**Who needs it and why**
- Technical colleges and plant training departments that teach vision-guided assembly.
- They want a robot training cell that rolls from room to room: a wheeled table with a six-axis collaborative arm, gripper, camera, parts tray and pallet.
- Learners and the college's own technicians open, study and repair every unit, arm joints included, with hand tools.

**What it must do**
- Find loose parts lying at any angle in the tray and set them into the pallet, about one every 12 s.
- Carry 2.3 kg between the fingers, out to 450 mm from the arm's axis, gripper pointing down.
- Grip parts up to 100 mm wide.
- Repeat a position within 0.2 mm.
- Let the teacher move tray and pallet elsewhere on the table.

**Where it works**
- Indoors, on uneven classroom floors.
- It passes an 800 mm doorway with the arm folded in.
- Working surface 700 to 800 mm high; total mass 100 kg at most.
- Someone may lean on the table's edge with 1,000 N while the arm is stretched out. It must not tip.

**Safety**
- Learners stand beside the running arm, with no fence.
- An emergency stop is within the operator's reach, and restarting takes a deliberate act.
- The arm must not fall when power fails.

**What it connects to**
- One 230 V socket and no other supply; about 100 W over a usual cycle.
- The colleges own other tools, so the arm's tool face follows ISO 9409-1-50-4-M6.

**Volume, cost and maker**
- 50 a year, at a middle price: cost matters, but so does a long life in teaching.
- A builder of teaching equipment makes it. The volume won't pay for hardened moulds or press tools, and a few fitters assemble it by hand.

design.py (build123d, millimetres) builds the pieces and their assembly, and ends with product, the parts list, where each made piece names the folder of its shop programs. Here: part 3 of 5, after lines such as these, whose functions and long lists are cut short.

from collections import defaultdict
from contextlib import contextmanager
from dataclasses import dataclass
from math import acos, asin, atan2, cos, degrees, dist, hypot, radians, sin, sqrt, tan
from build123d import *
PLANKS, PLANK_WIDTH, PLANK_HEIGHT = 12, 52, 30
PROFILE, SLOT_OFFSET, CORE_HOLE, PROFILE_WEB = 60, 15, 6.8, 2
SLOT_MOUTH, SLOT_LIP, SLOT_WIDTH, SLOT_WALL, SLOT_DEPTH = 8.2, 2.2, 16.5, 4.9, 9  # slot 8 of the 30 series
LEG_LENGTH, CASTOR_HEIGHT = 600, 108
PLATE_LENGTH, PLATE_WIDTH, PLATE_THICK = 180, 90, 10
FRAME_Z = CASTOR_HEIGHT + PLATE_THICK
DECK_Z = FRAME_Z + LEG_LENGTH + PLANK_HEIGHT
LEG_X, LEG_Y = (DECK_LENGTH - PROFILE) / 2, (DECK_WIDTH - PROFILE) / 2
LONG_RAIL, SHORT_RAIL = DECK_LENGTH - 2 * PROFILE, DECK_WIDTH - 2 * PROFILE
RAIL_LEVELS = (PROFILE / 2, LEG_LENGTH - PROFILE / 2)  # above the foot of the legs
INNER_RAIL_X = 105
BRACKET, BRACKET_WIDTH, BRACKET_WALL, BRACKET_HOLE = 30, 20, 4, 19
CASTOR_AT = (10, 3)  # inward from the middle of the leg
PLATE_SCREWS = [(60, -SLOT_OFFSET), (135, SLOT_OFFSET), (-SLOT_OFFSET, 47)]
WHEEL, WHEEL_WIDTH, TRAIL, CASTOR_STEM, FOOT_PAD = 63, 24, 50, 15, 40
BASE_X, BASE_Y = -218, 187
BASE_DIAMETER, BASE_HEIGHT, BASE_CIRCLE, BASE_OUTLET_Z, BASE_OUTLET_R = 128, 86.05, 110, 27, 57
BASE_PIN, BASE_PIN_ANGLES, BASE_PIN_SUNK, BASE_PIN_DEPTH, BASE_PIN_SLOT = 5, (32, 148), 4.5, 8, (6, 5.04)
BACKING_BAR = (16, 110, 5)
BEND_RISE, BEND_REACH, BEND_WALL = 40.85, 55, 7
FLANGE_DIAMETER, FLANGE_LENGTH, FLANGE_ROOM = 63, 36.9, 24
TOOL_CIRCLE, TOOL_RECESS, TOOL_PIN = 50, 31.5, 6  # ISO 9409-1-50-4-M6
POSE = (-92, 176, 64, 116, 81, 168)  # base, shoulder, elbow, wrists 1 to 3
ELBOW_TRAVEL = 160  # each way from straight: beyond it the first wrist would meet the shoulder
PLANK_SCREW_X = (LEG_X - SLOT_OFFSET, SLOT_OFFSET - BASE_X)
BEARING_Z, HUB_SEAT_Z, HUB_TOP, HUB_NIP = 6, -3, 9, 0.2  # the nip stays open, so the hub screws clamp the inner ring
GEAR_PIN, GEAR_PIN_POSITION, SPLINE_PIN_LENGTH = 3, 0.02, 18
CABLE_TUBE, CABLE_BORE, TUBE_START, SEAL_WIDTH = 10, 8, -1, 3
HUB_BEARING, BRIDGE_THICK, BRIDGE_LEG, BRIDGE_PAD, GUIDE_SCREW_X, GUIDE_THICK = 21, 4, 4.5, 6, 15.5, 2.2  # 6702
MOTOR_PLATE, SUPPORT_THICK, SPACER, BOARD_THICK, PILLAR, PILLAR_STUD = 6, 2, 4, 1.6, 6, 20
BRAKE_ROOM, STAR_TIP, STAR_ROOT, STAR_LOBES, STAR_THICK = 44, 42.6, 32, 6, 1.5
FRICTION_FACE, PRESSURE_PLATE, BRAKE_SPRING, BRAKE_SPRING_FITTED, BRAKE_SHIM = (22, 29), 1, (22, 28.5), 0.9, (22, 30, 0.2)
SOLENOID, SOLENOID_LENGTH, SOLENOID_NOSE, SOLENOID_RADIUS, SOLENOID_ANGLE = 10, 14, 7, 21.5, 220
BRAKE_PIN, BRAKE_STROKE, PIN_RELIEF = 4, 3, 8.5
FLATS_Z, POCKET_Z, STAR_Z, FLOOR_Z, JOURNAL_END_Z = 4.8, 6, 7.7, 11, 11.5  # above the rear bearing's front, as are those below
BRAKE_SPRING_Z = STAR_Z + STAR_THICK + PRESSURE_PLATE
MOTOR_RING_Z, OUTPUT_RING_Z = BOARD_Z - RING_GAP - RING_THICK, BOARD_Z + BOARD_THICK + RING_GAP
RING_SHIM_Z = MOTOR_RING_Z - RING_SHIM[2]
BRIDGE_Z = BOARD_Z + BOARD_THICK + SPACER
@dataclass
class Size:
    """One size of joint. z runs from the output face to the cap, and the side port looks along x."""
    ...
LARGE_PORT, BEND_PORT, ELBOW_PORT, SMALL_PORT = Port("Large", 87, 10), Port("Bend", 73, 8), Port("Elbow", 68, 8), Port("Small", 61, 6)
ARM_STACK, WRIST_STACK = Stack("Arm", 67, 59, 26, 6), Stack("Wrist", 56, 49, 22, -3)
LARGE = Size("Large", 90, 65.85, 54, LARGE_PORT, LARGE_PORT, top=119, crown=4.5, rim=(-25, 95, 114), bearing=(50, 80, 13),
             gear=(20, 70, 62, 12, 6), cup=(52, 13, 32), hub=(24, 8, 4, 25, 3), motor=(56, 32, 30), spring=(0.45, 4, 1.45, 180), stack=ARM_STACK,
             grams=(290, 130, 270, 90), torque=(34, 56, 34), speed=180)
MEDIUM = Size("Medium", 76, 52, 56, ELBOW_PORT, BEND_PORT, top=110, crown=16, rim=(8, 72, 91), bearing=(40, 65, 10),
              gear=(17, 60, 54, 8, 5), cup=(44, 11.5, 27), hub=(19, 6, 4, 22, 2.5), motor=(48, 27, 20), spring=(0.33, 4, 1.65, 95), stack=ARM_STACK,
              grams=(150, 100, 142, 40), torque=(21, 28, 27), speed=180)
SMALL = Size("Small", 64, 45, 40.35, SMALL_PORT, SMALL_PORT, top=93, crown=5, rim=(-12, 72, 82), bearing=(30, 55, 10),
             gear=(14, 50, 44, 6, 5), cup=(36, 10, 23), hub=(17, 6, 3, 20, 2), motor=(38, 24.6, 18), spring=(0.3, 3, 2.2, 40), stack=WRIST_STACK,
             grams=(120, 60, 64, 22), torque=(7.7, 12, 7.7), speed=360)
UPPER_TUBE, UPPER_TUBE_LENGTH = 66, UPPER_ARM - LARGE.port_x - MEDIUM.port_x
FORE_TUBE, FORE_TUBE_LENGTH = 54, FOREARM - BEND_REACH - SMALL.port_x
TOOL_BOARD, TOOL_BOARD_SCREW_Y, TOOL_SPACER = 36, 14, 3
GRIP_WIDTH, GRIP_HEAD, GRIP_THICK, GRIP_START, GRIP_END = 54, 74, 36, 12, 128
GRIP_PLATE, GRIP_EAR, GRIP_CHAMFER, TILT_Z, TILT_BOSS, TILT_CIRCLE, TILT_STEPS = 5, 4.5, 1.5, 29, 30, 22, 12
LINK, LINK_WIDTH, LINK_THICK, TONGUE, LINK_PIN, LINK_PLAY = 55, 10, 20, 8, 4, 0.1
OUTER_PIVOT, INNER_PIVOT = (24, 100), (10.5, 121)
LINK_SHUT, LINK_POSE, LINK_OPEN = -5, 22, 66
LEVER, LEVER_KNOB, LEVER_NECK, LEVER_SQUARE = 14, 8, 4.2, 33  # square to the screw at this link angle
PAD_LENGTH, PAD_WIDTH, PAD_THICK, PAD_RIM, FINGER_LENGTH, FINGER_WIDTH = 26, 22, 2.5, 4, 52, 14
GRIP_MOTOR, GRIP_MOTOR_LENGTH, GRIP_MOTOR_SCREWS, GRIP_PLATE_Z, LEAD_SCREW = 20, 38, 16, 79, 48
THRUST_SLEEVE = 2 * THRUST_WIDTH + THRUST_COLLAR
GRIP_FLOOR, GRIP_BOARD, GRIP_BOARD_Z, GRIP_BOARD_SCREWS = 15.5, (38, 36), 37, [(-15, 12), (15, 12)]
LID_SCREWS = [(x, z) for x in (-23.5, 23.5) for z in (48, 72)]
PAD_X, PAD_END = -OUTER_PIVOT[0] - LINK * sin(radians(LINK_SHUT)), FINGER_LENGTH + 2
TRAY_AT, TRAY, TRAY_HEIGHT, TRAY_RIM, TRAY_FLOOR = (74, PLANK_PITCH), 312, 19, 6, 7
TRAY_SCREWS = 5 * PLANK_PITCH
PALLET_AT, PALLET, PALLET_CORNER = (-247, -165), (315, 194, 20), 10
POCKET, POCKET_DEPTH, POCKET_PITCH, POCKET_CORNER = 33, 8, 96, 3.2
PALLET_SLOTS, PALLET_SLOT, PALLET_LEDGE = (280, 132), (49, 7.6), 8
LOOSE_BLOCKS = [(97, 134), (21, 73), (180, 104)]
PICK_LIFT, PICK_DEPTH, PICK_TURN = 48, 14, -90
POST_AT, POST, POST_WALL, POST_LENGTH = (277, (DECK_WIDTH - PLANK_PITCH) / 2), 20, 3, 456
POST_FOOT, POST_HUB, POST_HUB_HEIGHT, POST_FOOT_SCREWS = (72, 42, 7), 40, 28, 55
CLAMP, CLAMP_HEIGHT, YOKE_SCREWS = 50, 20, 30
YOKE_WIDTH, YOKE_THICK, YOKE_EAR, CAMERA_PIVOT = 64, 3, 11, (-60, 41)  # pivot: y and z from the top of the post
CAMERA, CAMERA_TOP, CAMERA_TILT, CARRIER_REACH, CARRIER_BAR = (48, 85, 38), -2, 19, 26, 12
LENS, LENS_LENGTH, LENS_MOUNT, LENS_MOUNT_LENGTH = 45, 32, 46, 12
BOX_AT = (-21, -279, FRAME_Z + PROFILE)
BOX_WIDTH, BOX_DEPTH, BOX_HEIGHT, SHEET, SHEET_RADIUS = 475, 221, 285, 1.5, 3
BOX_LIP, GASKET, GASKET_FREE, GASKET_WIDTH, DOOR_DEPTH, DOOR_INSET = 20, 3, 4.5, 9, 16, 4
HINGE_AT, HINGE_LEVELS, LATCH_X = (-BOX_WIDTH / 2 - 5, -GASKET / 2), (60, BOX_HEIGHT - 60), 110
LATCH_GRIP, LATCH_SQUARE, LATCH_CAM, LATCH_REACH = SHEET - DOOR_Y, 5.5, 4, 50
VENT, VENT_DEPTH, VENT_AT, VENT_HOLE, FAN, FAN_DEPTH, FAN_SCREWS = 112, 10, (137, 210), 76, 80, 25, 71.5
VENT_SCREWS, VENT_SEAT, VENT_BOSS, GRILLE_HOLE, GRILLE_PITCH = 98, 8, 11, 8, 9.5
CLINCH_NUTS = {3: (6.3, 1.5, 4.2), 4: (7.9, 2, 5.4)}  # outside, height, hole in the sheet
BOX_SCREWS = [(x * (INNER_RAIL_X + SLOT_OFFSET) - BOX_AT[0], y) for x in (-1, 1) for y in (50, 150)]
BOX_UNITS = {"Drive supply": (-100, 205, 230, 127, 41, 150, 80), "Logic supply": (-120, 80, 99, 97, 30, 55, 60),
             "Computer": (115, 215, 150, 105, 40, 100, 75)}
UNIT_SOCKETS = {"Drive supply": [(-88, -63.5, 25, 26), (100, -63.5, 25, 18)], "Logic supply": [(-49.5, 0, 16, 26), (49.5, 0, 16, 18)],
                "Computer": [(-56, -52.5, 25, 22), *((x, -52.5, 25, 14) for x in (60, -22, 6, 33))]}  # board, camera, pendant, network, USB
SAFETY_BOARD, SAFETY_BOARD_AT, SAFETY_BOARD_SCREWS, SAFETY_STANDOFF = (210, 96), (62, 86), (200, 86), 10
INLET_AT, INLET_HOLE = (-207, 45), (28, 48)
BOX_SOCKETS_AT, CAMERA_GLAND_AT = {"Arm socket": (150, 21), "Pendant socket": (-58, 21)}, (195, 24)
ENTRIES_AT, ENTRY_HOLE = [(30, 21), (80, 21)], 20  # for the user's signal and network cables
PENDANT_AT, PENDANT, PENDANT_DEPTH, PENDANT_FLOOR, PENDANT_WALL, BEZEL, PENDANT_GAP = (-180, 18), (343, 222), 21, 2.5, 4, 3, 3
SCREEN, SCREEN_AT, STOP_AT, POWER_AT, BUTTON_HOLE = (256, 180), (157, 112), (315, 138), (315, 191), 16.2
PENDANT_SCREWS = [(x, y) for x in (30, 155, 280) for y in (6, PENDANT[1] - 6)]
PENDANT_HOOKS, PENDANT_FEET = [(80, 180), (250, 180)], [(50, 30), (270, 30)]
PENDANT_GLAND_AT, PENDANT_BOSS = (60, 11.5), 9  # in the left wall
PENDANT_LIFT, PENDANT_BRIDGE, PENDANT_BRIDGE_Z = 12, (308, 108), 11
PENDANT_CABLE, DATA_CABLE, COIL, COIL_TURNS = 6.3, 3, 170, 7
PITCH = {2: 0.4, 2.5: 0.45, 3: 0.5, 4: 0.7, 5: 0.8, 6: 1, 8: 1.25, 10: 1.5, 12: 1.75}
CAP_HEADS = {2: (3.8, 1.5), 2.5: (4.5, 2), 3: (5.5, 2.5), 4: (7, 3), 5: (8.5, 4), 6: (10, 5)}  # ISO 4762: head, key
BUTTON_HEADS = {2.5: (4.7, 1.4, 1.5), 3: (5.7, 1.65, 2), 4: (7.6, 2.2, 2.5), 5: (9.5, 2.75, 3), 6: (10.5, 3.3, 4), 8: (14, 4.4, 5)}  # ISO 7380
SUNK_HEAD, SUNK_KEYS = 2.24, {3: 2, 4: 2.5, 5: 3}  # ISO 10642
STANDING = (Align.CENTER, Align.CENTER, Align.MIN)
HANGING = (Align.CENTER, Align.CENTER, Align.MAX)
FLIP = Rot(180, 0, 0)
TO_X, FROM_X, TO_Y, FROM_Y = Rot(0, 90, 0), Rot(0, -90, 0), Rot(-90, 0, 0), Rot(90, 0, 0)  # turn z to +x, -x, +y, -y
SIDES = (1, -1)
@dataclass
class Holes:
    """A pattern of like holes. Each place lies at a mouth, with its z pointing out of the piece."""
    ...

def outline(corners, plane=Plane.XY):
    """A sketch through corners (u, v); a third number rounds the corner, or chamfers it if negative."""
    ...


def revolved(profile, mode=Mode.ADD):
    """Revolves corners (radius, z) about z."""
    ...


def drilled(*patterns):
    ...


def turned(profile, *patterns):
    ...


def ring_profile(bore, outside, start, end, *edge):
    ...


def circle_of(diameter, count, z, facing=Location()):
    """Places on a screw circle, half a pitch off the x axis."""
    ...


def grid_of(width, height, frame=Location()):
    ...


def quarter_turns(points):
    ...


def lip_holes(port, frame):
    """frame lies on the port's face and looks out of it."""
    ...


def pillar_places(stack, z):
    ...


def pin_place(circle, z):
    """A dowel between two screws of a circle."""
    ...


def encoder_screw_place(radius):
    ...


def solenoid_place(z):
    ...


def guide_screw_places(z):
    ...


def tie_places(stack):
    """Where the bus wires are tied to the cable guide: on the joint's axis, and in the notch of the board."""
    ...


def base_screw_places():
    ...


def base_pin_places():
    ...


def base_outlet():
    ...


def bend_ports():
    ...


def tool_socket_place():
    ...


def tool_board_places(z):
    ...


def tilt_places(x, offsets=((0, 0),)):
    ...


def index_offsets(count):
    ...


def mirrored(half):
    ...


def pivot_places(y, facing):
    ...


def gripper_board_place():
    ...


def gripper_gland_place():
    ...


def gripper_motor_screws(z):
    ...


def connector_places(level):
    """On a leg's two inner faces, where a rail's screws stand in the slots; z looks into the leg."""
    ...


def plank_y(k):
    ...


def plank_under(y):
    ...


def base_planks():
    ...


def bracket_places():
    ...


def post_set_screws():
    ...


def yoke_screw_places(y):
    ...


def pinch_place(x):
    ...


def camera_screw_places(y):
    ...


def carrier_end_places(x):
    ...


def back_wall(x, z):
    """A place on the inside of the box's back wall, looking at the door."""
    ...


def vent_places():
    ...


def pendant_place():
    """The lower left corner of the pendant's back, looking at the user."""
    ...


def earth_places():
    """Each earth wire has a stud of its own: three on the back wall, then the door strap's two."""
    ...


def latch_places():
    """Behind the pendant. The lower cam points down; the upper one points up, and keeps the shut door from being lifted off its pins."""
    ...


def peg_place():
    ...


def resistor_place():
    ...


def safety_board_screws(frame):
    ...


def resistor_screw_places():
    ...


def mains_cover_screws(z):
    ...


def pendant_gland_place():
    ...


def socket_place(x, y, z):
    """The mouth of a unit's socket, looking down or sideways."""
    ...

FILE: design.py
def make_mains_inlet():
    with BuildPart() as piece:
        Box(INLET_HOLE[0] + 4, INLET_HOLE[1] + 4, 2.5, align=STANDING)
        Box(INLET_HOLE[0] - 0.3, INLET_HOLE[1] - 0.3, 22, align=HANGING)
        extrude(outline(mirrored([(INLET_HOLE[0] / 2 + 0.5, -SHEET), (INLET_HOLE[0] / 2 - 0.5, -SHEET - 6)]), Plane.XZ), 10, both=True)  # barbs
        with Locations((0, 10, 2.5)):
            Box(24.5, 17, 17, align=HANGING, mode=Mode.SUBTRACT)  # IEC 60320 C14
        with Locations((0, -14, 2.5)):
            Box(19, 12, 4, align=STANDING)
    return piece.part


def hinge_half(way):
    """A knuckle with its leaf: the lower one carries the pin and lies on the box, the upper one on the door."""
    leaf = 5 + DOOR_INSET * (way > 0)
    with BuildPart() as piece:
        with BuildSketch():
            Circle(4.5)
            Polygon((0, 0), (5, -way * 3.5), (leaf, -way * 4), (leaf, -way * 12), (leaf - 2.5, -way * 12), (0, -way * 4), align=None)
        extrude(amount=way * 25)
        if way < 0:
            Cylinder(2.5, 18, align=STANDING)
        else:
            Cylinder(2.55, 19, align=STANDING, mode=Mode.SUBTRACT)
    return piece.part


def make_latch_case():
    return turned([(4.05, -12), (8, -12), (8, 0), (11, 0), (10, 2.4), (6.05, 2.4), (6.05, 0), (4.05, 0)])


def make_latch_spindle():
    with BuildPart() as piece:
        revolved([(0, -LATCH_GRIP), (4, -LATCH_GRIP), (4, -13), (5.5, -13), (5.5, -12.05), (4, -12.05), (4, 0.05), (6, 0.05), (6, 2.4), (0, 2.4)])
        with Locations((0, 0, -LATCH_GRIP)):
            Box(LATCH_SQUARE, LATCH_SQUARE, LATCH_CAM - 0.2, align=HANGING)
        with Locations((0, 0, 2.4)):
            Box(1.6, 9, 3, mode=Mode.SUBTRACT)
        drilled(Holes([Pos(0, 0, -LATCH_GRIP - LATCH_CAM) * FLIP], 4, 10))
    return piece.part


def make_latch_cam():
    """The ramp round its blade draws the door onto the gasket"""
    with BuildPart() as piece:
        with BuildSketch():
            SlotCenterPoint((0, (9 - LATCH_REACH) / 2), (0, 0), 18)
        extrude(amount=1.5)
        extrude(piece.faces().sort_by(Axis.Z)[-1], LATCH_CAM - 1.5, taper=68)
        with BuildSketch():
            SlotCenterPoint((0, -8), (0, 0), 18)
        extrude(amount=LATCH_CAM)
        Box(LATCH_SQUARE + 0.3, LATCH_SQUARE + 0.3, LATCH_CAM, align=STANDING, mode=Mode.SUBTRACT)
    return piece.part


def make_grommet():
    """Its membrane is pierced for the user's cables."""
    r = ENTRY_HOLE / 2
    return turned([(0, 0.7), (r - 2, 0.7), (r - 2, -SHEET - 1.5), (r + 2, -SHEET - 1.5), (r + 2, -SHEET), (r, -SHEET), (r, 0), (r + 2, 0), (r + 2, 1.5), (0, 1.5)])


def box_socket_body(d):
    """A round panel socket with a coupling thread of this size: M12 x 1 of IEC 61076-2, or M17 x 1."""
    r = d / 2
    return turned([(0, -9), (8, -9), (8, 0), (r + 4, 0), (r + 4, 3), (r + 1.5, 3), (r + 1.5, 10), (r, 10), (r, 1), (r - 2, 1), (r - 2, 10), (0, 10)])


def make_tie_mount():
    with BuildPart() as piece:
        Box(13, 13, 5, align=STANDING)
        with Locations((0, 0, 1.5)):
            Box(5, 13, 2, align=STANDING, mode=Mode.SUBTRACT)
    return piece.part


# ======== Standard parts ========

def hexagon(across_flats, start, height, mode=Mode.ADD):
    with BuildSketch(Plane.XY.offset(start)) as sketch:
        RegularPolygon(across_flats / 2, 6, major_radius=False)
    extrude(sketch.sketch, height, mode=mode)


def cap_screw(d, length):
    head, key = CAP_HEADS[d]
    with BuildPart() as piece:
        revolved([(0, -length), (d / 2, -length, -d / 10), (d / 2, 0), (head / 2, 0), (head / 2, d, -d / 12), (0, d)])
        hexagon(key, d, -0.55 * d, Mode.SUBTRACT)
    return piece.part


def button_screw(d, length):
    head, height, key = BUTTON_HEADS[d]
    with BuildPart() as piece:
        revolved([(0, -length), (d / 2, -length, -d / 10), (d / 2, 0), (head / 2, 0), (head / 2, 0.15 * height), (0.42 * head, 0.55 * height),
                  (0.6 * key, height), (0, height)])
        hexagon(key, height, -0.6 * height, Mode.SUBTRACT)
    return piece.part


def sunk_screw(d, length):
    head = SUNK_HEAD * d
    with BuildPart() as piece:
        revolved([(0, -length), (d / 2, -length, -d / 10), (d / 2, (d - head) / 2), (head / 2, 0), (0, 0)])
        hexagon(SUNK_KEYS[d], 0, -0.45 * d, Mode.SUBTRACT)
    return piece.part


def set_screw(d, length):
    with BuildPart() as piece:
        revolved([(0, -length), (d / 2, -length, -d / 10), (d / 2, 0), (0, 0)])
        hexagon(d / 2, 0, -0.4 * d, Mode.SUBTRACT)
    return piece.part


def nut(d, across_flats, height):
    with BuildPart() as piece:
        hexagon(across_flats, 0, height)
        Cylinder(d / 2, height, align=STANDING, mode=Mode.SUBTRACT)
    return piece.part


def clinch_nut(d):
    outside, height, shank = CLINCH_NUTS[d]
    return turned([(d / 2, -0.9), (shank / 2, -0.9), (shank / 2, 0), (outside / 2, 0), (outside / 2, height), (d / 2, height)])


def sleeve(bore, outside, length):
    return turned(ring_profile(bore, outside, 0, length))


def dowel(d, length):
    return turned([(0, 0), (d / 2, 0, -0.4), (d / 2, length, -0.4), (0, length)])


def gland(bore, d=12):
    with BuildPart() as piece:
        hexagon(d + 3, 0, 3.5)
        revolved([(0, 4 - d), (d / 2, 4 - d), (d / 2, 5.5), (d / 2 + 2.3, 5.5), (d / 2 + 2.3, d + 5), (d / 2, 2 * d - 2), (0, 2 * d - 2)])
        Cylinder(bore / 2, 50, mode=Mode.SUBTRACT)
    return piece.part


# ======== Putting it together ========

places, bodies, steps = defaultdict(list), defaultdict(list), [[]]
joins, joints, couples, loops, drives, harnesses = [], [], [], [], [], []
OUT_OF_BOX = [0, -BOX_DEPTH, 0]
PAST_LIP, LATCHES = ([2 * BOX_LIP, 0, 0], OUT_OF_BOX), ("lower latch", "upper latch")


def spot(frame, *point):
    return [round(v, 3) for v in (frame * Pos(*point or (0, 0, 0))).position]


def way(frame, *direction):
    return [round(v, 6) for v in (frame * Pos(*direction or (0, 0, 1))).position - frame.position]


def copy_at(piece, place, body):
    places[piece].append(place)
    bodies[body].append(f"{piece}-{len(places[piece])}")
    return bodies[body][-1]


def step(names, direction, travel, **how):
    steps[-1].append({"put": names, "from": direction, "travel": travel, **how})


def fit(piece, place, body="table", side=(0, 0, 1), travel=40, join=None, then=(), **how):
    """One copy, brought in from a side of its own frame (then: the rest of its way out), and joined to another if (copy, kind) is given."""
    name, direction = copy_at(piece, place, body), way(place, *side)
    if then:
        how["path"] = [[travel * v for v in direction], *then]
    step([name], direction, travel, **how)
    if join:
        joins.append([name, *join])
    return name


def fit_all(piece, frames, body="table", travel=30):
    """Copies that come in side by side along their z."""
    names = [copy_at(piece, place, body) for place in frames]
    step(names, way(frames[0]), travel)
    return names


def fit_unit(parts, place, side=(0, 0, 1), travel=40):
    """The parts (piece, body) of one bought unit."""
    names = [copy_at(piece, place, body) for piece, body in parts]
    step(names, way(place, *side), travel)
    return names


@contextmanager
def group(name, direction, travel, **how):
    """What is fitted inside is built aside first, and comes in as one."""
    steps.append([])
    yield
    built = steps.pop()
    steps[-1].append({"group": name, "steps": built})
    step(["@" + name], direction, travel, **how)


def joint(name, on, moves, frame, kind="hinge", **more):
    joints.append({"name": name, "type": kind, "on": on, "moves": moves, "at": spot(frame), "axis": way(frame), **more})


def fit_slot_nuts(thread, frames, then=()):
    for place in frames:
        fit(f"Slot nut M{thread}", place, travel=10, then=then, turn={"at": spot(place), "axis": way(place), "angle": 90})


def raised(frames, height):
    return [place * Pos(0, 0, height) for place in frames]

def fit_bracket(place, leaving=([0, 0, 60],)):
    seats = [place * p for p in bracket_places()]
    way_out = [way(place, 50, 0, 50), *leaving]
    fit_slot_nuts(6, seats, way_out)
    fit("Angle bracket", place, side=(1, 0, 1), travel=10, then=way_out)
    for seat in raised(seats, BRACKET_WALL):
        fit("Button screw M6x12", seat, travel=12.5, then=way_out)


def rail_corner(x, side, end, level):
    """Where a cross rail meets a long rail."""
    return Plane((x + side * PROFILE / 2, end * SHORT_RAIL / 2, FRAME_Z + level), x_dir=(side, 0, 0), z_dir=(0, -end, 0)).location


def build_frame():
    half, across = PROFILE / 2, Rot(0, 0, 90)
    corners = quarter_turns([(-1, -1)])
    legs = [Pos(x * LEG_X, y * LEG_Y, FRAME_Z) * Rot(0, 0, 90 * k) for k, (x, y) in enumerate(corners)]
    fit_all("Leg", legs)
    for level, tier in zip(RAIL_LEVELS, ("lower", "upper")):
        for k, edge in enumerate(("front", "right", "rear", "left")):
            first, second = legs[k], legs[(k + 1) % 4]
            with group(f"{tier} {edge} rail", [0, 0, 1], LEG_LENGTH - level + PROFILE):
                middle = Pos((first.position + second.position) / 2) * Pos(0, 0, level)
                fit("Short rail" if k % 2 else "Long rail", middle * Rot(0, 0, 90 * k - 90) * (FROM_Y if tier == "upper" else TO_Y))
                for leg, face in zip((first, second), connector_places(level)):
                    fit_all("Button screw M8x20", raised([leg * p for p in face], SLOT_LIP))
    for x in (-INNER_RAIL_X, INNER_RAIL_X):
        fit("Inner rail", Pos(x, 0, FRAME_Z + RAIL_LEVELS[0]) * FROM_Y, side=(0, 1, 0), travel=70)
        for end in SIDES:
            fit_bracket(rail_corner(x, 1, end, RAIL_LEVELS[0] + SLOT_OFFSET))
    fit("Inner rail", Pos(BASE_X, 0, FRAME_Z + RAIL_LEVELS[1]) * FROM_Y, side=(0, 1, 0), travel=70)  # under the arm
    for side in SIDES:
        fit_bracket(rail_corner(BASE_X, side, -1, RAIL_LEVELS[1] - SLOT_OFFSET))
    for x, y in corners:
        fit_bracket(Pos(x * (LEG_X - SLOT_OFFSET), y * SHORT_RAIL / 2, FRAME_Z + PROFILE) * Rot(0, 0, -90 * y))
    for k, (x, y) in enumerate(corners, 1):
        under = lambda at, z=CASTOR_HEIGHT: Pos(x * (LEG_X - at[0]), y * (LEG_Y - at[1]), z)
        seats = [under(at, FRAME_Z) * FLIP * (across if at[1] > half else Location()) for at in PLATE_SCREWS]
        fit_slot_nuts(6, seats)
        lying = Plane((x * LEG_X, y * LEG_Y, CASTOR_HEIGHT if x == y else FRAME_Z), x_dir=(-x, 0, 0), z_dir=(0, 0, x * y))
        fit("Corner plate", lying.location, side=(0, 0, -x * y))
        fit_all("Button screw M6x18", raised(seats, PLATE_THICK))
        fit("Button screw M8x25", under((-SLOT_OFFSET, -SLOT_OFFSET)) * FLIP)
        swivel = under(CASTOR_AT) * Rot(0, 0, -90 * x)
        axle = swivel * Pos(TRAIL, 0, WHEEL / 2 - CASTOR_HEIGHT) * TO_Y
        step([copy_at("Castor stem", swivel, "table"), copy_at("Castor fork", swivel, f"fork {k}"), copy_at("Castor wheel", axle, f"wheel {k}")], [0, 0, -1], 20)
        joint(f"swivel {k}", "table", f"fork {k}", swivel * Pos(0, 0, -11))
        joint(f"castor {k}", f"fork {k}", f"wheel {k}", axle)


def build_deck():
    special = dict(zip(base_planks(), ("Front base plank", "Rear base plank")))
    for k in range(PLANKS):
        at_edge = k in (0, PLANKS - 1)
        spots = [side * PLANK_SCREW_X[at_edge] for side in SIDES] + [-PLANK_SCREW_X[1]] * (min(special) <= k <= max(special))
        seats = [Pos(x, plank_y(k), DECK_Z - PLANK_HEIGHT) * Rot(0, 0, 90) for x in spots]
        if not at_edge:
            fit_slot_nuts(4, seats)
        fit(special.get(k, "Plank"), Pos(0, plank_y(k), DECK_Z - PLANK_HEIGHT / 2))
        fit_all("Cap screw M4x28", raised(seats, PLANK_HEIGHT - SLOT_DEPTH), travel=45)


def pick_pole():
    """The upright line about which a quarter turn takes the first loose block to the pallet's nearest pocket."""
    block, pocket = Vector(LOOSE_BLOCKS[0]), Vector(PALLET_AT) + (POCKET_PITCH, POCKET_PITCH / 2)
    return Pos((block + pocket + (pocket - block).rotate(Axis.Z, PICK_TURN)) / 2) * Pos(0, 0, DECK_Z + TRAY_FLOOR)


def build_fixtures():
    tray = Pos(*TRAY_AT, DECK_Z)
    seats = grid_of(TRAY_SCREWS, TRAY_SCREWS, tray)
    fit_slot_nuts(4, seats)
    fit("Tray", tray)
    fit_all("Sunk screw M4x14", raised(seats, TRAY_FLOOR))
    pallet = Pos(*PALLET_AT, DECK_Z)
    seats = [Pos(p.position.X, plank_y(plank_under(p.position.Y)), DECK_Z) for p in grid_of(*PALLET_SLOTS, pallet)]
    fit_slot_nuts(4, seats)
    fit("Pallet", pallet)
    fit_all("Cap screw M4x16", raised(seats, PALLET_LEDGE))
    for at in LOOSE_BLOCKS[1:]:
        fit("Block", Pos(*at, DECK_Z + TRAY_FLOOR), join=("Tray-1", "rests"))
    fit("Block", Pos(*LOOSE_BLOCKS[0], DECK_Z + TRAY_FLOOR), "picked block")
    joint("block", "table", "picked block", pick_pole(), "turn-slide", range={"slide": [0, PICK_LIFT], "turn": [PICK_TURN, 0]}, after={"block.slide": PICK_LIFT},
          loose=True)
    for y in SIDES:
        fit("Block", pallet * Pos(-POCKET_PITCH, y * POCKET_PITCH / 2, PALLET[2] - POCKET_DEPTH), join=("Pallet-1", "rests"))


def build_camera_stand():
    foot = Pos(*POST_AT, DECK_Z)
    seats = [foot * Pos(x * POST_FOOT_SCREWS / 2, 0) for x in SIDES]
    fit_slot_nuts(6, seats)
    fit("Post foot", foot)
    fit_all("Button screw M6x14", raised(seats, POST_FOOT[2]))
    fit("Post", foot)
    for place in post_set_screws():
        fit("Set screw M5x10", foot * place)
    top = foot * Pos(0, 0, POST_LENGTH)
    fit("Post clamp", top, join=("Post-1", "clamp"))
    fit("Cap screw M5x25", top * pinch_place(-12))
    fit("Post plug", top, join=("Post-1", "press"))
    fit("Camera yoke", top, side=(0, -1, 0))
    fit_all("Button screw M5x12", [top * p for p in yoke_screw_places(-CLAMP / 2 - YOKE_THICK)])
    tilt = top * Pos(0, *CAMERA_PIVOT) * Rot(-CAMERA_TILT, 0, 0)
    mount = tilt * Pos(0, LENS_MOUNT / 2 + 2 - CARRIER_REACH - CAMERA[1], CAMERA_TOP - CAMERA[2])
    with group("camera", [0, -1, 0], 50):
        step([copy_at("Camera", tilt, "table"), copy_at("Lens mount", mount, "table")], [0, 0, 1], 20)
        fit("Lens", mount * Pos(0, 0, -LENS_MOUNT_LENGTH), side=(0, 0, -1))
        fit("Camera carrier", tilt, side=(0, 1, 0))
        fit_all("Button screw M4x10", [tilt * p for p in camera_screw_places(4 - CARRIER_REACH)])
    for place in carrier_end_places(YOKE_WIDTH / 2):
        fit("Button screw M5x12", tilt * place)
    return tilt


def fit_earth_stud(place, sheet, body="table", then=PAST_LIP):
    place = Pos(BOX_AT) * place
    fit("Earth stud", place * Pos(0, 0, -SHEET), body, side=(0, 0, -1), join=(sheet, "press"))
    fit("Nut M4", place, body, then=then)


def build_box():
    box, outside = Pos(BOX_AT), FLIP * Pos(0, 0, SHEET)
    hinges, vents = [box * Pos(*HINGE_AT, z) for z in HINGE_LEVELS], [box * place for place in vent_places()]
    seats = [box * Pos(at) * Rot(0, 0, 90) for at in BOX_SCREWS]
    fit_slot_nuts(6, seats)
    with group("control box", [0, -1, 0], 300, path=[[0, 0, 5], [0, -300, 0]]):
        pan = fit("Box pan", box)
        hood = fit("Box hood", box, travel=BOX_HEIGHT, join=(pan, "weld"))  # stitched by TIG
        joins.append([fit("Box frame", box, side=(0, -1, 0), join=(hood, "weld")), pan, "weld"])
        for place in hinges:
            fit("Hinge pin half", place, side=(-1, 0, 0), join=(hood, "weld"))
        board = box * back_wall(*SAFETY_BOARD_AT) * Pos(0, 0, -SHEET)
        for place in safety_board_screws(board):
            fit("Standoff", place, side=(0, 0, -1), join=(pan, "press"))
        for place in mains_cover_screws(0):
            fit("Clinch nut M4", box * place * FLIP, join=(pan, "press"))
        for place in [p for vent in vents for p in grid_of(VENT_SCREWS, VENT_SCREWS, vent * outside)]:
            fit("Clinch nut M3", place, join=(hood, "press"))
        for place, sheet in zip(earth_places(), (pan, pan, pan, hood)):
            fit_earth_stud(place, sheet)
        fit("Mains inlet", box * back_wall(*INLET_AT) * outside, join=(pan, "snap"))
        for name, at in (BOX_SOCKETS_AT | {"Small gland": CAMERA_GLAND_AT}).items():
            fit(name, box * back_wall(*at) * outside)
            fit("Panel nut" if name in BOX_SOCKETS_AT else "Gland nut", box * back_wall(*at), then=[[0, 0, 60], OUT_OF_BOX])
        for at in ENTRIES_AT:
            fit("Grommet", box * back_wall(*at) * outside)
        fit("Cable peg", box * peg_place())
        fit("Button screw M6x10", box * peg_place() * outside, then=[OUT_OF_BOX])
        fit("Fan", vents[0] * outside)
        fit_all("Button screw M4x35", grid_of(FAN_SCREWS, FAN_SCREWS, vents[0]), travel=40)
        fit_all("Lock nut M4", grid_of(FAN_SCREWS, FAN_SCREWS, vents[0] * outside * Pos(0, 0, FAN_DEPTH)))
        for vent in vents:
            fit("Filter mat", vent)
            fit("Vent cover", vent)
            fit_all("Button screw M3x14", grid_of(VENT_SCREWS, VENT_SCREWS, vent * Pos(0, 0, VENT_SEAT)))
        for name, (x, z, *_, across, up) in BOX_UNITS.items():
            fit(name, box * back_wall(x, z), travel=100, then=[[0, 0, (BOX_HEIGHT / 2 - z) / 4], OUT_OF_BOX])
            fit_all("Button screw M4x6", grid_of(across, up, box * back_wall(x, z) * outside))
        fit("Brake resistor", box * resistor_place(), then=[OUT_OF_BOX])
        fit_all("Button screw M4x6", [box * resistor_place() * p * outside for p in resistor_screw_places()])
        fit("Safety board", board * Pos(0, 0, SAFETY_STANDOFF))
        fit_all("Button screw M3x8", safety_board_screws(board * Pos(0, 0, SAFETY_STANDOFF + BOARD_THICK)))
    for seat in raised(seats, SHEET):  # the washers' teeth and the nuts' ribs bite through the coatings, and earth the table
        fit("Contact washer M6", seat, then=[OUT_OF_BOX])
        fit("Button screw M6x10", seat * Pos(0, 0, 1.6), then=[OUT_OF_BOX])


def build_door():
    box, outside = Pos(BOX_AT), FLIP * Pos(0, 0, SHEET)
    hinges, back = places["Hinge pin half"], box * pendant_place()
    skin = back * Pos(0, 0, -PENDANT_GAP)
    fit("Door gasket", box, side=(0, -1, 0), join=("Box frame-1", "glue"))
    # The door is hung open; only then are the cams screwed on, and it shuts with them turned aside
    cams = [fit(piece, box * place * Pos(0, 0, -LATCH_GRIP - LATCH_CAM) * facing, name, side, 15, then=[way(place, 0, 30, 0), OUT_OF_BOX])
            for name, place in zip(LATCHES, latch_places()) for piece, facing, side in (("Latch cam", Pos(), (0, 0, -1)), ("Button screw M4x8", FLIP, (0, 0, 1)))]
    with group("door", [0, -1, 0], 80, path=[[0, 0, 20], [0, -80, 0]], aside=dict.fromkeys(cams, [0, LATCH_REACH, 0])):
        door = fit("Door", box, "door")
        for place in hinges:
            fit("Hinge socket half", place, "door", side=(-1, 0, 0), join=(door, "weld"))
        fit_earth_stud(earth_places()[-1], door, "door", then=())
        wire_door_strap()
        for name, place in zip(LATCHES, latch_places()):
            latch = box * place
            unit = fit_unit([("Latch case", "door"), ("Latch spindle", name)], latch)
            fit("Panel nut", latch * outside, "door")
            joint(name, "door", name, latch, range=[0, 90], holds_by=unit)
        for at in PENDANT_HOOKS:
            fit("Pendant stud", skin * Pos(at), "door")
            fit("Button screw M4x8", skin * Pos(at) * outside, "door")
    with group("pendant", [0, -1, 0], 30, path=[[0, 0, PENDANT_LIFT], [0, -30, 0]]):
        front = back * Pos(0, 0, PENDANT_DEPTH)
        shell = fit("Pendant shell", back, "door")
        fit("Gland", back * pendant_gland_place(), "door")
        ties = [tie_mount(shell, spot(back, x, PENDANT_GLAND_AT[0], PENDANT_FLOOR), (0, -1, 0), (1, 0, 0), 7.4, "door") for x in (110, 230)]
        with group("pendant front", [0, -1, 0], 30):
            bezel = fit("Pendant bezel", front, "door")
            for name, at in (("Stop button", STOP_AT), ("Power button", POWER_AT)):
                fit(name, front * Pos(*at, BEZEL), "door")
                fit("Panel nut", front * Pos(at) * FLIP, "door")
            fit("Screen", front * Pos(SCREEN_AT), "door", side=(0, 0, -1), join=(bezel, "glue"))
        fit_all("Cap screw M3x20", [back * Pos(*at, 4) * FLIP for at in PENDANT_SCREWS], "door")
        for at in PENDANT_FEET:
            fit("Rubber foot", back * Pos(at), "door", side=(0, 0, -1), join=(shell, "glue"))
    joins.extend([shell, f"Pendant stud-{k}", "rests"] for k in (1, 2))  # it is lifted off for use, and to reach the latches
    joint("door", "table", "door", hinges[0] * FLIP, range=[0, 131], after=dict.fromkeys(LATCHES, 90), holds_by="hand")
    wire_pendant(ties)


def fasten_port(port, frame, body):
    """Radial screws through the lip into the spigot, and the band that is stretched over them."""
    for place in lip_holes(port, frame).places:
        fit("Sunk screw M3x8", place, body, travel=10)
    steps[-1].append({"put": [copy_at(f"{port.name} band", frame, body)], "in_place": "opened"})


@dataclass
class Module:
    """A joint as built: what its wiring and its cap need to know."""
    name: str
    size: Size
    frame: Location
    body: str
    housing: str
    stator: str
    solenoid: str
    board: str
    pillars: list
    guide: str


def build_joint(name, j, frame, turn, parent, child, housing_moves=False, approach=None, travel=(-360, 360)):
    """One joint, built aside. frame is the housing's; the output stands at turn degrees to it."""
    case, driven = (child, parent) if housing_moves else (parent, child)
    spinning, front = f"{name} rotor", (0, 0, -1)
    out, rear, deep = frame * Rot(0, 0, turn), frame * Pos(0, 0, j.rear_z), j.top
    own = lambda piece: f"{j.name} {piece}"
    with group(f"{name} joint", approach or way(frame), 20):
        shell = fit(own("housing"), frame, case)
        fit(f"Dowel {GEAR_PIN}x{SPLINE_PIN_LENGTH}", frame * pin_place(j.gear[2], j.spline_z), case, front, deep, (shell, "press"))
        winding = fit(own("stator"), frame, case, front, deep, (shell, "glue"))
        with group(spinning, way(frame, *front), deep):
            shaft = fit(own("rotor shaft"), frame, spinning)
            magnets = fit(own("rotor"), frame, spinning, front, deep, (shaft, "glue"))
            for z, side in ((j.front_z, front), (j.rear_z, (0, 0, 1))):
                inner, _ = fit_unit([("Rotor bearing inner", spinning), ("Rotor bearing outer", case)], frame * Pos(0, 0, z), side)
                joins.append([inner, shaft, "press"])
        fit("Preload washer", frame * Pos(0, 0, j.front_z), case, front, deep)
        fit(own("motor plate"), frame, case, front, deep)
        generator = fit(own("wave generator"), frame, spinning, front, deep, (shaft, "press"))  # an anvil backs the shaft's rear end
        fit("Shaft seal", frame * Pos(0, 0, j.seal_z), spinning, front, deep, (generator, "press"))
        fit(own("circular spline"), frame, case, front, deep)
        fit_all("Cap screw M3x20", [frame * p for p in circle_of(j.gear[2], j.gear[3], j.spline_z, FLIP)], case, 60)
        fit("Friction washer", rear, spinning)
        star = fit("Brake star", rear * Pos(0, 0, STAR_Z), f"{name} brake star")
        pressure = fit("Pressure plate", rear * Pos(0, 0, STAR_Z + STAR_THICK), spinning)
        spring = fit(own("wave spring"), rear, spinning)
        fit("Brake shim", rear * Pos(0, 0, BRAKE_SPRING_Z + BRAKE_SPRING_FITTED), spinning)  # chosen by the slip torque
        retainer = fit("Brake retainer", rear, spinning, join=(shaft, "glue"))  # threadlocker, as the rotor turns both ways
        fit("Ring shim", rear * Pos(0, 0, RING_SHIM_Z), spinning)  # chosen by depth gauge from this joint's support plate and spacers
        fit("Encoder ring", rear * Pos(0, 0, MOTOR_RING_Z), spinning, join=(retainer, "glue"))
        cup = fit(own("flexspline"), out, driven, front, deep)
        with group(f"{name} bearing", way(frame, *front), 40):
            disc = fit(own("clamp disc"), out, driven)
            fit(f"Dowel {GEAR_PIN}x{j.hub_pin}", out * pin_place(j.hub[0], (HUB_TOP + j.boss_z - j.hub_pin) / 2), driven, join=(disc, "press"))
            inner, _ = fit_unit([(own("roller inner"), driven), (own("roller outer"), case)], frame, front)
            joins.append([inner, disc, "press"])
        fit(own("ring nut"), frame, case, front)
        with group(f"{name} output", way(frame, *front), deep):
            flange = fit(own("output flange"), out, driven)
            tube = fit(own("cable tube"), out, driven, join=(flange, "press"))
            fit(own("slide ring"), out, driven)
        fit_all(f"Cap screw M{j.hub[2]}x{j.hub[3]}", [out * p for p in circle_of(j.hub[0], j.hub[1], HUB_SEAT_Z, FLIP)], driven)
        fit(f"{j.stack.name} support plate", frame * Pos(0, 0, j.floor_z), case)
        brake = frame * solenoid_place(j.floor_z + SUPPORT_THICK)
        coil, pin = fit_unit([("Brake solenoid", case), ("Brake pin", f"{name} brake pin")], brake)
        fit_all("Spacer", [frame * p for p in pillar_places(j.stack, j.floor_z + SUPPORT_THICK)], case)
        board = fit(f"{j.stack.name} drive board", frame * Pos(0, 0, j.board_z), case)
        with group(f"{name} output encoder", way(frame), 30):
            hub = fit("Encoder hub", rear, driven)
            fit("Encoder ring", rear * Pos(0, 0, OUTPUT_RING_Z), driven, front, join=(hub, "glue"))
        fit("Set screw M2x2", rear * encoder_screw_place(CABLE_TUBE / 2 + 2), driven, travel=j.radius)  # over the low side of the rim
        fit_all("Spacer", [frame * p for p in pillar_places(j.stack, j.board_z + BOARD_THICK)], case)
        with group(f"{name} bridge", way(frame), 30):
            carrier = fit(f"{j.stack.name} bridge", rear * Pos(0, 0, BRIDGE_Z), case)
            _, outer = fit_unit([("Hub bearing inner", driven), ("Hub bearing outer", case)], rear * Pos(0, 0, BRIDGE_Z))
            joins.append([outer, carrier, "press"])
        pillars = fit_all("Pillar", [frame * p for p in pillar_places(j.stack, j.pillar_z)], case)
        if not travel:
            capsule, _ = fit_unit([("Slip ring case", driven), ("Slip ring core", case)], frame * Pos(0, 0, j.pillar_z))
            joins.append([capsule, tube, "glue"])
        guide = fit(f"{j.stack.name} cable guide", frame * Pos(0, 0, j.pillar_z), case)
        fit_all("Button screw M2.5x6", [frame * p for p in guide_screw_places(j.pillar_z + GUIDE_THICK)], case)
    # The range is the joint's own; the controller stops the arm short of the table and of itself
    joint(name, parent, child, frame * Pos(0, 0, BEARING_Z + j.bearing[2] / 2), **({"range": list(travel)} if travel else {}))
    joint(spinning, case, spinning, rear)
    joint(f"{name} slip", spinning, f"{name} brake star", rear * Pos(0, 0, STAR_Z), holds_by=[spring, pressure, star])
    # A parking brake: the motor stops the joint first. The solenoid's own spring throws the pin into the star, and its coil holds it back
    joint(f"{name} brake", case, f"{name} brake pin", brake * FLIP, "slide", range=[0, BRAKE_STROKE], holds_by=[coil, pin])
    couples.append({"follows": spinning, "drive": name, "ratio": 100 if housing_moves else -100, "between": [generator, cup], "unit": True})
    drives.append({"joint": name, "by": [winding, magnets], "rated": j.torque[0], "peak": j.torque[1], "speed": j.speed, "brake": True})
    return Module(name, j, frame, case, shell, winding, coil, board, pillars, guide)


def build_arm():
    base = Pos(BASE_X, BASE_Y, DECK_Z)
    for pin in fit_all(f"Dowel {BASE_PIN}x10", raised([base * p for p in base_pin_places()], -BASE_PIN_SUNK)):
        joins.append([pin, "Rear base plank-1", "press"])
    fit("Base", base)
    under = raised([base * p for p in base_screw_places()], PLANK_HEIGHT)
    fit_all("Backing bar", [base * Pos(p.position.X, 0, -PLANK_HEIGHT) * FLIP for p in base_screw_places()[:2]], travel=100)
    fit_all("Cap screw M6x45", raised(under, BACKING_BAR[2]), travel=120)
    for side in SIDES:
        fit_bracket(rail_corner(BASE_X, side, 1, RAIL_LEVELS[1] - SLOT_OFFSET), leaving=([0, 0, -120], [0, 250, 0]))
    fit("Gland", base * base_outlet())

    seat = base * Pos(0, 0, BASE_HEIGHT)
    first = build_joint("base", LARGE, seat * Rot(0, 0, POSE[0]), -POSE[0], "table", "shoulder", housing_moves=True)
    fasten_port(LARGE_PORT, seat, "table")
    seat = first.frame * LARGE.side
    second = build_joint("shoulder", LARGE, seat * Rot(0, 0, POSE[1]), -POSE[1], "shoulder", "upper arm", housing_moves=True)
    fasten_port(LARGE_PORT, seat, "shoulder")
    seat = second.frame * LARGE.side
    fit("Upper tube", seat, "upper arm")
    fasten_port(LARGE_PORT, seat, "upper arm")
    seat = seat * Pos(0, 0, UPPER_TUBE_LENGTH) * FLIP
    third = build_joint("elbow", MEDIUM, seat * MEDIUM.side.inverse(), POSE[2], "upper arm", "forearm", approach=way(seat * FLIP),
                        travel=[180 - POSE[2] - side * ELBOW_TRAVEL for side in SIDES])
    fasten_port(ELBOW_PORT, seat, "upper arm")
    bend = third.frame * Rot(0, 0, POSE[2]) * FLIP
    fit("Elbow bend", bend, "forearm", travel=20)
    fasten_port(BEND_PORT, bend * FLIP, "forearm")
    seat = bend * bend_ports()[1][1]
    fit("Forearm tube", seat, "forearm")
    fasten_port(SMALL_PORT, seat, "forearm")

    modules, seat = [first, second, third], seat * Pos(0, 0, FORE_TUBE_LENGTH) * FLIP
    links = ("forearm", "first wrist link", "second wrist link", "hand")
    for k, turn in enumerate(POSE[3:]):
        modules.append(build_joint(f"wrist {k + 1}", SMALL, seat * SMALL.side.inverse(), turn, *links[k:k + 2], approach=way(seat * FLIP),
                                   travel=(-360, 360) if k < 2 else None))
        fasten_port(SMALL_PORT, seat, links[k])
        seat = modules[-1].frame * Rot(0, 0, turn)

    flange = seat * FLIP
    with group("tool flange", way(flange), 20):
        fit("Tool flange", flange, "hand")
        fit("Tool socket", flange * tool_socket_place(), "hand")
        floor = flange * Pos(0, 0, FLANGE_ROOM) * FLIP
        fit_all("Short spacer", [floor * p for p in tool_board_places(0)], "hand")
        fit("Tool board", floor * Pos(0, 0, TOOL_SPACER), "hand")
        fit_all("Cap screw M2.5x8", [floor * p for p in tool_board_places(TOOL_SPACER + BOARD_THICK)], "hand")
    fasten_port(SMALL_PORT, seat, "hand")
    return modules, flange


def close_caps(modules):
    for module in modules:
        j = module.size
        with group(f"{module.name} cap", way(module.frame), 30):
            lid = fit(f"{j.name} cap", module.frame, module.body)
            fit(f"{j.name} cap gasket", module.frame, module.body, (0, 0, -1), join=(lid, "glue"))
        fit_all("Cap screw M2.5x6", [module.frame * p for p in pillar_places(j.stack, j.pillar_z + PILLAR + 3)], module.body)


def nut_level(angle):
    """Where the gripper's nut stands when the links lean out by this angle."""
    return OUTER_PIVOT[1] + LEVER * sin(radians(angle - LEVER_SQUARE))


def grip_travel(gap):
    return round(nut_level(degrees(asin(gap / 2 / LINK + sin(radians(LINK_SHUT))))) - nut_level(LINK_POSE), 2)


def build_gripper(face):
    lid_side = (0, 1, 0)
    with group("gripper bracket", way(face), 40):
        bracket = fit("Gripper bracket", face, "hand")
        fit("Dowel 6x10", face * Pos(TOOL_CIRCLE / 2, 0, GRIP_PLATE - 10), "hand", (0, 0, -1), join=(bracket, "press"))
    fit_all("Button screw M6x12", [face * p for p in circle_of(TOOL_CIRCLE, 4, GRIP_PLATE)], "hand", 70)
    with group("gripper", way(face, *lid_side), 50):
        shell = fit("Gripper body", face, "hand")
        board = face * gripper_board_place()
        fit("Gripper board", board, "hand")
        fit_all("Button screw M2.5x6", [board * Pos(x, y, BOARD_THICK) for x, y in GRIP_BOARD_SCREWS], "hand")
        fit("Gripper gland", face * gripper_gland_place(), "hand")
        motor, carriage = face * Pos(0, 0, GRIP_PLATE_Z - THRUST_SLEEVE), face * Pos(0, 0, nut_level(LINK_POSE))
        bearing, middle = [("Thrust bearing seat", "hand"), ("Thrust bearing washer", "lead screw")], motor * Pos(0, 0, THRUST_SLEEVE / 2)
        with group("gripper drive", way(face, *lid_side), 40):
            drive = fit_unit([("Gripper motor", "hand"), ("Lead screw", "lead screw")], motor)
            fit_unit(bearing, motor, travel=LEAD_SCREW + 5)
            collar = fit("Thrust collar", middle, "lead screw", travel=LEAD_SCREW)
            fit("Dowel 2x10", middle * Pos(-5, 0) * TO_X, "lead screw", join=(collar, "press"))
            fit_unit(bearing, motor * Pos(0, 0, THRUST_SLEEVE) * FLIP, (0, 0, -1), LEAD_SCREW)
            fit("Thrust sleeve", motor, "hand", travel=LEAD_SCREW + 5)
            fit("Gripper motor plate", motor * Pos(0, 0, THRUST_SLEEVE), "hand")
            fit_all("Cap screw M2x20", [motor * p for p in gripper_motor_screws(THRUST_SLEEVE + 3)], "hand")
            runner = fit("Gripper nut", carriage, "gripper nut")
        for half in (face, face * Rot(0, 0, 180)):
            fit("Pinch switch", half, "hand", (1, 0, 0), join=(shell, "glue"))
        for pin in fit_all("Dowel 4x36", [face * p for p in pivot_places(-GRIP_THICK / 2, TO_Y)], "hand", 40):
            joins.append([pin, shell, "press"])
        joint("grip", "hand", "gripper nut", carriage, "slide", range=[round(nut_level(a) - nut_level(LINK_POSE), 2) for a in (LINK_SHUT, LINK_OPEN)])
        joint("lead screw", "hand", "lead screw", motor)
        for k, (side, half) in enumerate((("right", face), ("left", face * Rot(0, 0, 180))), 1):
            outer, inner = (half * Pos(x, 0, z) * Rot(0, LINK_POSE, 0) for x, z in (OUTER_PIVOT, INNER_PIVOT))
            tip = outer * Pos(0, 0, LINK) * Rot(0, -LINK_POSE, 0)
            driver, guide, finger = f"{side} drive link", f"{side} guide link", f"{side} finger"
            with group(finger, way(face, *lid_side), 40):
                blade = fit("Fingertip", tip, finger)
                sole = tip * Pos(PAD_X, 0, PAD_END - PAD_LENGTH / 2) * FROM_X * FLIP
                pad = fit("Finger pad", sole, finger, (0, 0, -1), join=(blade, "glue"))
                fit("Finger rim", sole * Pos(0, 0, PAD_THICK), finger, join=(pad, "glue"))
                fit("Drive link", outer, driver, side=(0, 0, -1))
                fit("Guide link", inner, guide, side=(-1, 0, 0))
                for pin in fit_all("Dowel 4x20", [p * Pos(0, -LINK_THICK / 2, LINK) * TO_Y for p in (outer, inner)], finger):
                    joins.append([pin, blade, "press"])
            fit("Shoulder cover", half, "hand", (1, 0, 0), join=(f"Pinch switch-{k}", "glue"))
            joint(driver, "hand", driver, outer * TO_Y)
            joint(guide, "hand", guide, inner * TO_Y)
            joint(finger, driver, finger, tip * TO_Y)
            loops.append({"between": [finger, guide], "at": spot(inner, 0, 0, LINK), "axis": way(half * TO_Y)})
            loops.append({"between": ["gripper nut", driver], "type": "slot", "along": way(half * TO_X), "axis": way(half * TO_Y),
                          "at": spot(outer * Rot(0, -LEVER_SQUARE, 0), -LEVER, 0, 0)})
        fit("Gripper lid", face, "hand", lid_side)
        fit_all("Button screw M3x14", [face * Pos(x, GRIP_THICK / 2, z) * TO_Y for x, z in LID_SCREWS], "hand")
    ear = GRIP_WIDTH / 2 + GRIP_EAR
    for place in tilt_places(ear):
        fit("Wide washer M5", face * place, "hand")
        fit("Button screw M5x12", face * place * Pos(0, 0, 1.2), "hand")
    for place in tilt_places(ear, index_offsets(2)):
        fit("Button screw M3x8", face * place, "hand")
    fit("Tool plug", face * Pos(0, 0, -FLANGE_LENGTH) * tool_socket_place(), "hand", travel=15)
    couples.append({"follows": "lead screw", "drive": "grip", "ratio": -360 / PITCH[6], "between": [drive[1], runner]})
    # The fingers travel with 100 N at the nut. The board gives the full force only at the width of the work, and not while a pinch switch is pressed.
    drives.append({"joint": "grip", "by": drive, "rated": 500, "peak": 625, "speed": 5})


# ======== Wiring ========
# Mains, 230 V 2.7 A: inlet with switch and fuse -> drive supply and logic supply ("Mains"). Inlet, supplies and door are each earthed to a stud of the box.
# 48 V: drive supply (10 A) -> safety board (6 A fuse, two force-guided relays, soft start, chopper and braking resistor) -> arm socket -> "Table" ->
#   the six drive boards in a row with the RS-485 pair ("... bus"; 2.5 A fuse after the elbow, 2 A after each wrist) -> slip ring -> tool board.
# Each drive board feeds its motor (8 A peak in the arm, 3 A in the wrists) and its 12 V brake solenoid, and reads both encoder rings.
# 24 V 0.6 A: tool board -> tool socket -> the gripper's plug -> gripper board with its motor, encoder and two pinch switches.
# 12 V 6 A: logic supply -> safety board -> computer. The computer's PoE port feeds the camera; another Ethernet port serves the pendant.
# 24 V 3.5 A, made on the safety board and fused by branch: stop chain; pendant and fan; the user's inputs and outputs.
# The stop chain runs through the pendant's button, the terminals for an external stop (linked as delivered) and the resistor's thermal switch. When it opens,
#   the motors stop the arm on its path, the pins drop, and only then do the relays let go (category 1). The safeguard has its own input and keeps the power on
#   (category 2). If the 48 V fails, each drive brakes on its motor and lives on that energy, holding its pin back until it has all but stopped.
# The bus wires pass the hollow shafts with bare contacts, which latch into their housings after; they unlatch to change a board.

TIE_PITCH, DATA_PINS = 115, range(9, 14)

FREE_LENGTHS = {
    **{f"{name} {unit}": [length] for name in ("Base", "Shoulder", "Elbow") for unit, length in (("motor", 60), ("brake", 21))},
    **{f"Wrist {k} {unit}": [length] for k in (1, 2, 3) for unit, length in (("motor", 55), ("brake", 23))},
    "Shoulder bus": [25, 164, 32], "Elbow bus": [25, 258, 25], "Wrist 1 bus": [39, 340, 24], "Wrist 2 bus": [27, 135, 24], "Wrist 3 bus": [27, 135, 24],
    "Slip ring in": [26], "Slip ring out": [130], "Tool socket": [25], "Gripper": [105, 13, 32], "Gripper motor": [45], "Pinch switches": [17, 50, 17, 24, 30],
    "Mains": [70, 85, 90, 105, 56, 41], "Door strap": [205], "Drive supply": [80], "Logic supply": [65], "Computer": [75], "Arm socket": [85],
    "Stop links": [42], "Pendant socket": [105, 100, 205], "Braking resistor": [125], "Fan": [130],
    "Table": [86, 275, 110, 110, 105, 120, 120, 120, 155, 185, 41, 185, 32, 56, 120, 150, 115, 105, 105, 105, 105, 165, 150, 150, 170],
    "Pendant": [4550, 26, 100, 125, 115, 60, 37, 100, 130],
}


def harness(name, after, ends, runs, wires=(), holds=None, cables=(), covers=None):
    """A run lists ends and holds with the points between them; each stretch takes its length from FREE_LENGTHS in turn."""
    lengths, laid = iter(FREE_LENGTHS.get(name, ())), []
    for k, run in enumerate(runs):
        via = [item for stop in run[:-1] for item in ([stop, next(lengths, 0)] if isinstance(stop, str) else [stop])] + run[-1:]
        laid.append({"via": via, "cover": covers[k]} if k in (covers or {}) else via)
    harnesses.append({"name": name, "after": after, "ends": ends, "holds": holds or {}, "runs": laid, "wires": list(wires), "cables": list(cables)})


def plug(board, ref, **more):
    return {"board": board, "ref": ref, **more}


def terminal(copy, by, frame, at, out, row, **more):
    return {"on": copy, "by": by, "at": spot(frame, *at), "out": way(frame, *out), "row": way(frame, *row), **more}


def unit_socket(unit, k, by, **more):
    return terminal(f"{unit}-1", by, places[unit][0] * socket_place(*UNIT_SOCKETS[unit][k][:3]), (0, 0, 0), (0, 0, 1), (1, 0, 0), **more)


def box_socket(piece, by="lead", **more):
    """A socket in the box's wall: its leads inside, or the plug outside."""
    inside = by == "lead"
    return terminal(f"{piece}-1", by, places[piece][0], (0, 0, -9 if inside else 10), (0, 0, -1 if inside else 1), (1, 0, 0), **more)


def jacket_end(frame, at, along):
    return {"by": "strip", "at": spot(frame, *at), "along": way(frame, *along)}


def gland_hold(piece, k, height=12):
    return {"by": f"{piece}-{k}", "at": spot(places[piece][k - 1], 0, 0, height), "along": way(places[piece][k - 1])}


def earth_ring(k, side, **more):
    return terminal(f"Earth stud-{k + 1}", "ring M4", Pos(BOX_AT) * earth_places()[k], (0, 0, 3.2), (side, 0, 0), (0, 0, 1), **more)


def lock_earth_ring(k, body="table", then=PAST_LIP):
    fit("Lock nut M4", Pos(BOX_AT) * earth_places()[k] * Pos(0, 0, 4), body, then=then)


def pin_to_pin(first, second, cores):
    return [[net, f"{first}.{k}", f"{second}.{k}", wire, amps] for k, (net, wire, amps) in enumerate(cores, 1)]


def lead(name, after, first, second, points, cores, cover=None):
    harness(name, after, {"a": first, "b": second}, [["a", *points, "b"]], pin_to_pin("a", "b", cores), covers=cover and {0: cover})


def bus_cores(power, signal, amps, rail="+48V"):
    """Fine-stranded, as the joints twist them."""
    cores = ((rail, power, "red", amps), ("GND", power, "black", amps), ("A", signal, "white", 0.05), ("B", signal, "grey", 0.05))
    return [(net, f"AWG{gauge} PTFE flex {colour}", current) for net, gauge, colour, current in cores]


def signals(nets, colours):
    return [(net, f"AWG26 {colour}", 0.05) for net, colour in zip(nets.split(), colours.split())]


def pendant_cores():
    """Supply, the two stop channels and the start button."""
    return [("PANEL", "AWG26 brown", 0.5), ("GND", "AWG26 blue", 0.5), *signals("SAFE STOP1 STOP2 GND READY START", "red pink violet black grey yellow")]


def data_cores(first, second):
    """Two twisted pairs of 100 ohm and the drain wire of their own screen, between two lists of pins."""
    cores = zip(("TX+", "TX-", "RX+", "RX-", "SCREEN"), first, second, ("yellow", "orange", "white", "blue", "grey"))
    return [[net, str(a), str(b), colour, 0.05] for net, a, b, colour in cores]


def data_cable(start, first, end, second):
    return {"kind": "2x2x0.14 screened data cable", "d": DATA_CABLE, "from": start, "to": end, "cores": data_cores(first, second)}


def last_copy(piece):
    return f"{piece}-{len(places[piece])}"


def tie_mount(on, at, normal, along, height, body="table", then=()):
    """Sticks a mount onto a copy, and gives the hold of a bundle whose middle lies this high above the face."""
    place = Plane(at, x_dir=along, z_dir=normal).location
    return {"tie": fit("Tie mount", place, body, travel=30, join=(on, "glue"), then=then), "at": spot(place, 0, 0, height), "along": list(along)}


def guide_tie(module, k):
    place = module.frame * Pos(0, 0, module.size.pillar_z) * tie_places(module.size.stack)[k]
    return {"tie": module.guide, "at": spot(place), "along": way(place)}


def over_plugs(j):
    return j.pillar_z + (14 if j.stack is ARM_STACK else 7.5)


def way_by_shaft(module, tie):
    """From the board by the tie on the axis through the hollow shaft."""
    j = module.size
    return [spot(module.frame, -3, 9, over_plugs(j)), tie, *(spot(module.frame, 0, 0, z) for z in (j.plate_z, HUB_SEAT_Z))]


def way_by_port(module, tie):
    """From the board by the tie in its notch down the channel to the middle of the side port."""
    j = module.size
    channel = ((j.channel_x + 3, -3.5, j.floor_z - 3), (j.channel_x + 5.5, -1.5, j.port_z + 5), (j.port_x - 4, 0, j.port_z))
    return [spot(module.frame, j.stack.notch_x, -7, over_plugs(j)), tie, *(spot(module.frame, *p) for p in channel)]


def wire_joint(module):
    j, frame, title = module.size, module.frame, module.name.capitalize()
    gauge, amps = (20, 3.6) if j.stack is ARM_STACK else (24, 1.7)
    lead(f"{title} motor", module.pillars[-1], terminal(module.stator, "lead", frame, (j.motor[0] / 2 - 2.2, 0, j.rear_z - 1), (0.5, 0, 0.866), (0, 1, 0), pitch=1.4),
         plug(module.board, "J3", fitted_in_place=True),
         [spot(frame, j.channel_x, 0, j.lead_z), *(spot(frame, j.channel_x + 2.5, 4.5, z) for z in (j.floor_z, j.pillar_z + 3))],
         [(phase, f"AWG{gauge} PTFE {colour}", amps) for phase, colour in zip("UVW", ("brown", "orange", "yellow"))])
    top = frame * solenoid_place(j.floor_z + SUPPORT_THICK + SOLENOID_LENGTH)
    lead(f"{title} brake", module.pillars[-1], terminal(module.solenoid, "lead", top, (0, 0, 0), (0, 0, 1), (1, 0, 0), pitch=1.25), plug(module.board, "J4"),
         [spot(top, -3, 7, 5)], [("+12V", "AWG28 PTFE red", 0.1), ("BRAKE", "AWG28 PTFE grey", 0.1)])


def wire_arm(modules, flange):
    base, shoulder, elbow, *wrists = modules
    bend = elbow.frame * Rot(0, 0, POSE[2]) * FLIP
    threaded = {"fitted_in_place": True, "keyed": "length"}
    for first, second, between, cores in (
            ((base, "J1"), (shoulder, "J2"), [], bus_cores(20, 22, 4)), ((shoulder, "J1"), (elbow, "J1"), [], bus_cores(20, 22, 3)),
            ((elbow, "J5"), (wrists[0], "J1"), [spot(bend, 14, 0, 28), spot(bend, BEND_REACH, 0, BEND_RISE)], bus_cores(22, 26, 2, "+48V_OUT>+48V")),
            ((wrists[0], "J2"), (wrists[1], "J1"), [], bus_cores(26, 28, 1.4, "+48V_OUT>+48V")),
            ((wrists[1], "J2"), (wrists[2], "J1"), [], bus_cores(26, 28, 0.9, "+48V_OUT>+48V"))):
        ends = {"a": first, "b": second}
        near, far = ((way_by_port if ref == "J1" else way_by_shaft)(module, f"tie {end}") for end, (module, ref) in ends.items())
        harness(f"{second[0].name.capitalize()} bus", f"@{second[0].name} joint", {end: plug(module.board, ref, **threaded) for end, (module, ref) in ends.items()},
                [["a", *near, *between, *far[::-1], "b"]], pin_to_pin("a", "b", cores),
                {f"tie {end}": guide_tie(module, ref == "J1") for end, (module, ref) in ends.items()}, covers={0: "twisted"})
    last, tool = wrists[-1], "Tool board-1"
    ring = last.frame * Pos(0, 0, SMALL.pillar_z)
    lead("Slip ring in", last.guide, plug(last.board, "J2", **threaded), terminal("Slip ring core-1", "lead", ring, (0, 0, 2.4), (0, 0, 1), (1, 0, 0), pitch=0.9),
         way_by_shaft(last, None)[:1], bus_cores(26, 26, 0.4, "+48V_OUT"))
    loop = ((0, 0, 0), (0, 5, 9), (-3, 17, 11), (-13, 14, 7))  # slack for plugging in with the flange held off
    lead("Slip ring out", last.guide, terminal("Slip ring case-1", "lead", ring, (0, 0, -16), (0, 0, -1), (1, 0, 0), pitch=0.9),
         plug(tool, "J1", **threaded), [spot(flange, *p) for p in loop], bus_cores(26, 26, 0.4))
    nets, colours = "TOOL_A TOOL_B DI1 DI0 +24V DO1 DO0 GND".split(), "white brown green yellow grey pink blue red".split()
    cores = [(net, f"AWG28 PTFE {colour}", 0.5 if net in ("+24V", "GND") else 0.05) for net, colour in zip(nets, colours)]
    socket = flange * tool_socket_place()
    lead("Tool socket", tool, plug(tool, "J2"), terminal("Tool socket-1", "lead", socket, (0, 0, -4), (0, 0, -1), (0, 1, 0), pitch=0.8),
         [spot(flange, 11, 0, 8), spot(flange, 19, 0, 13)], cores)
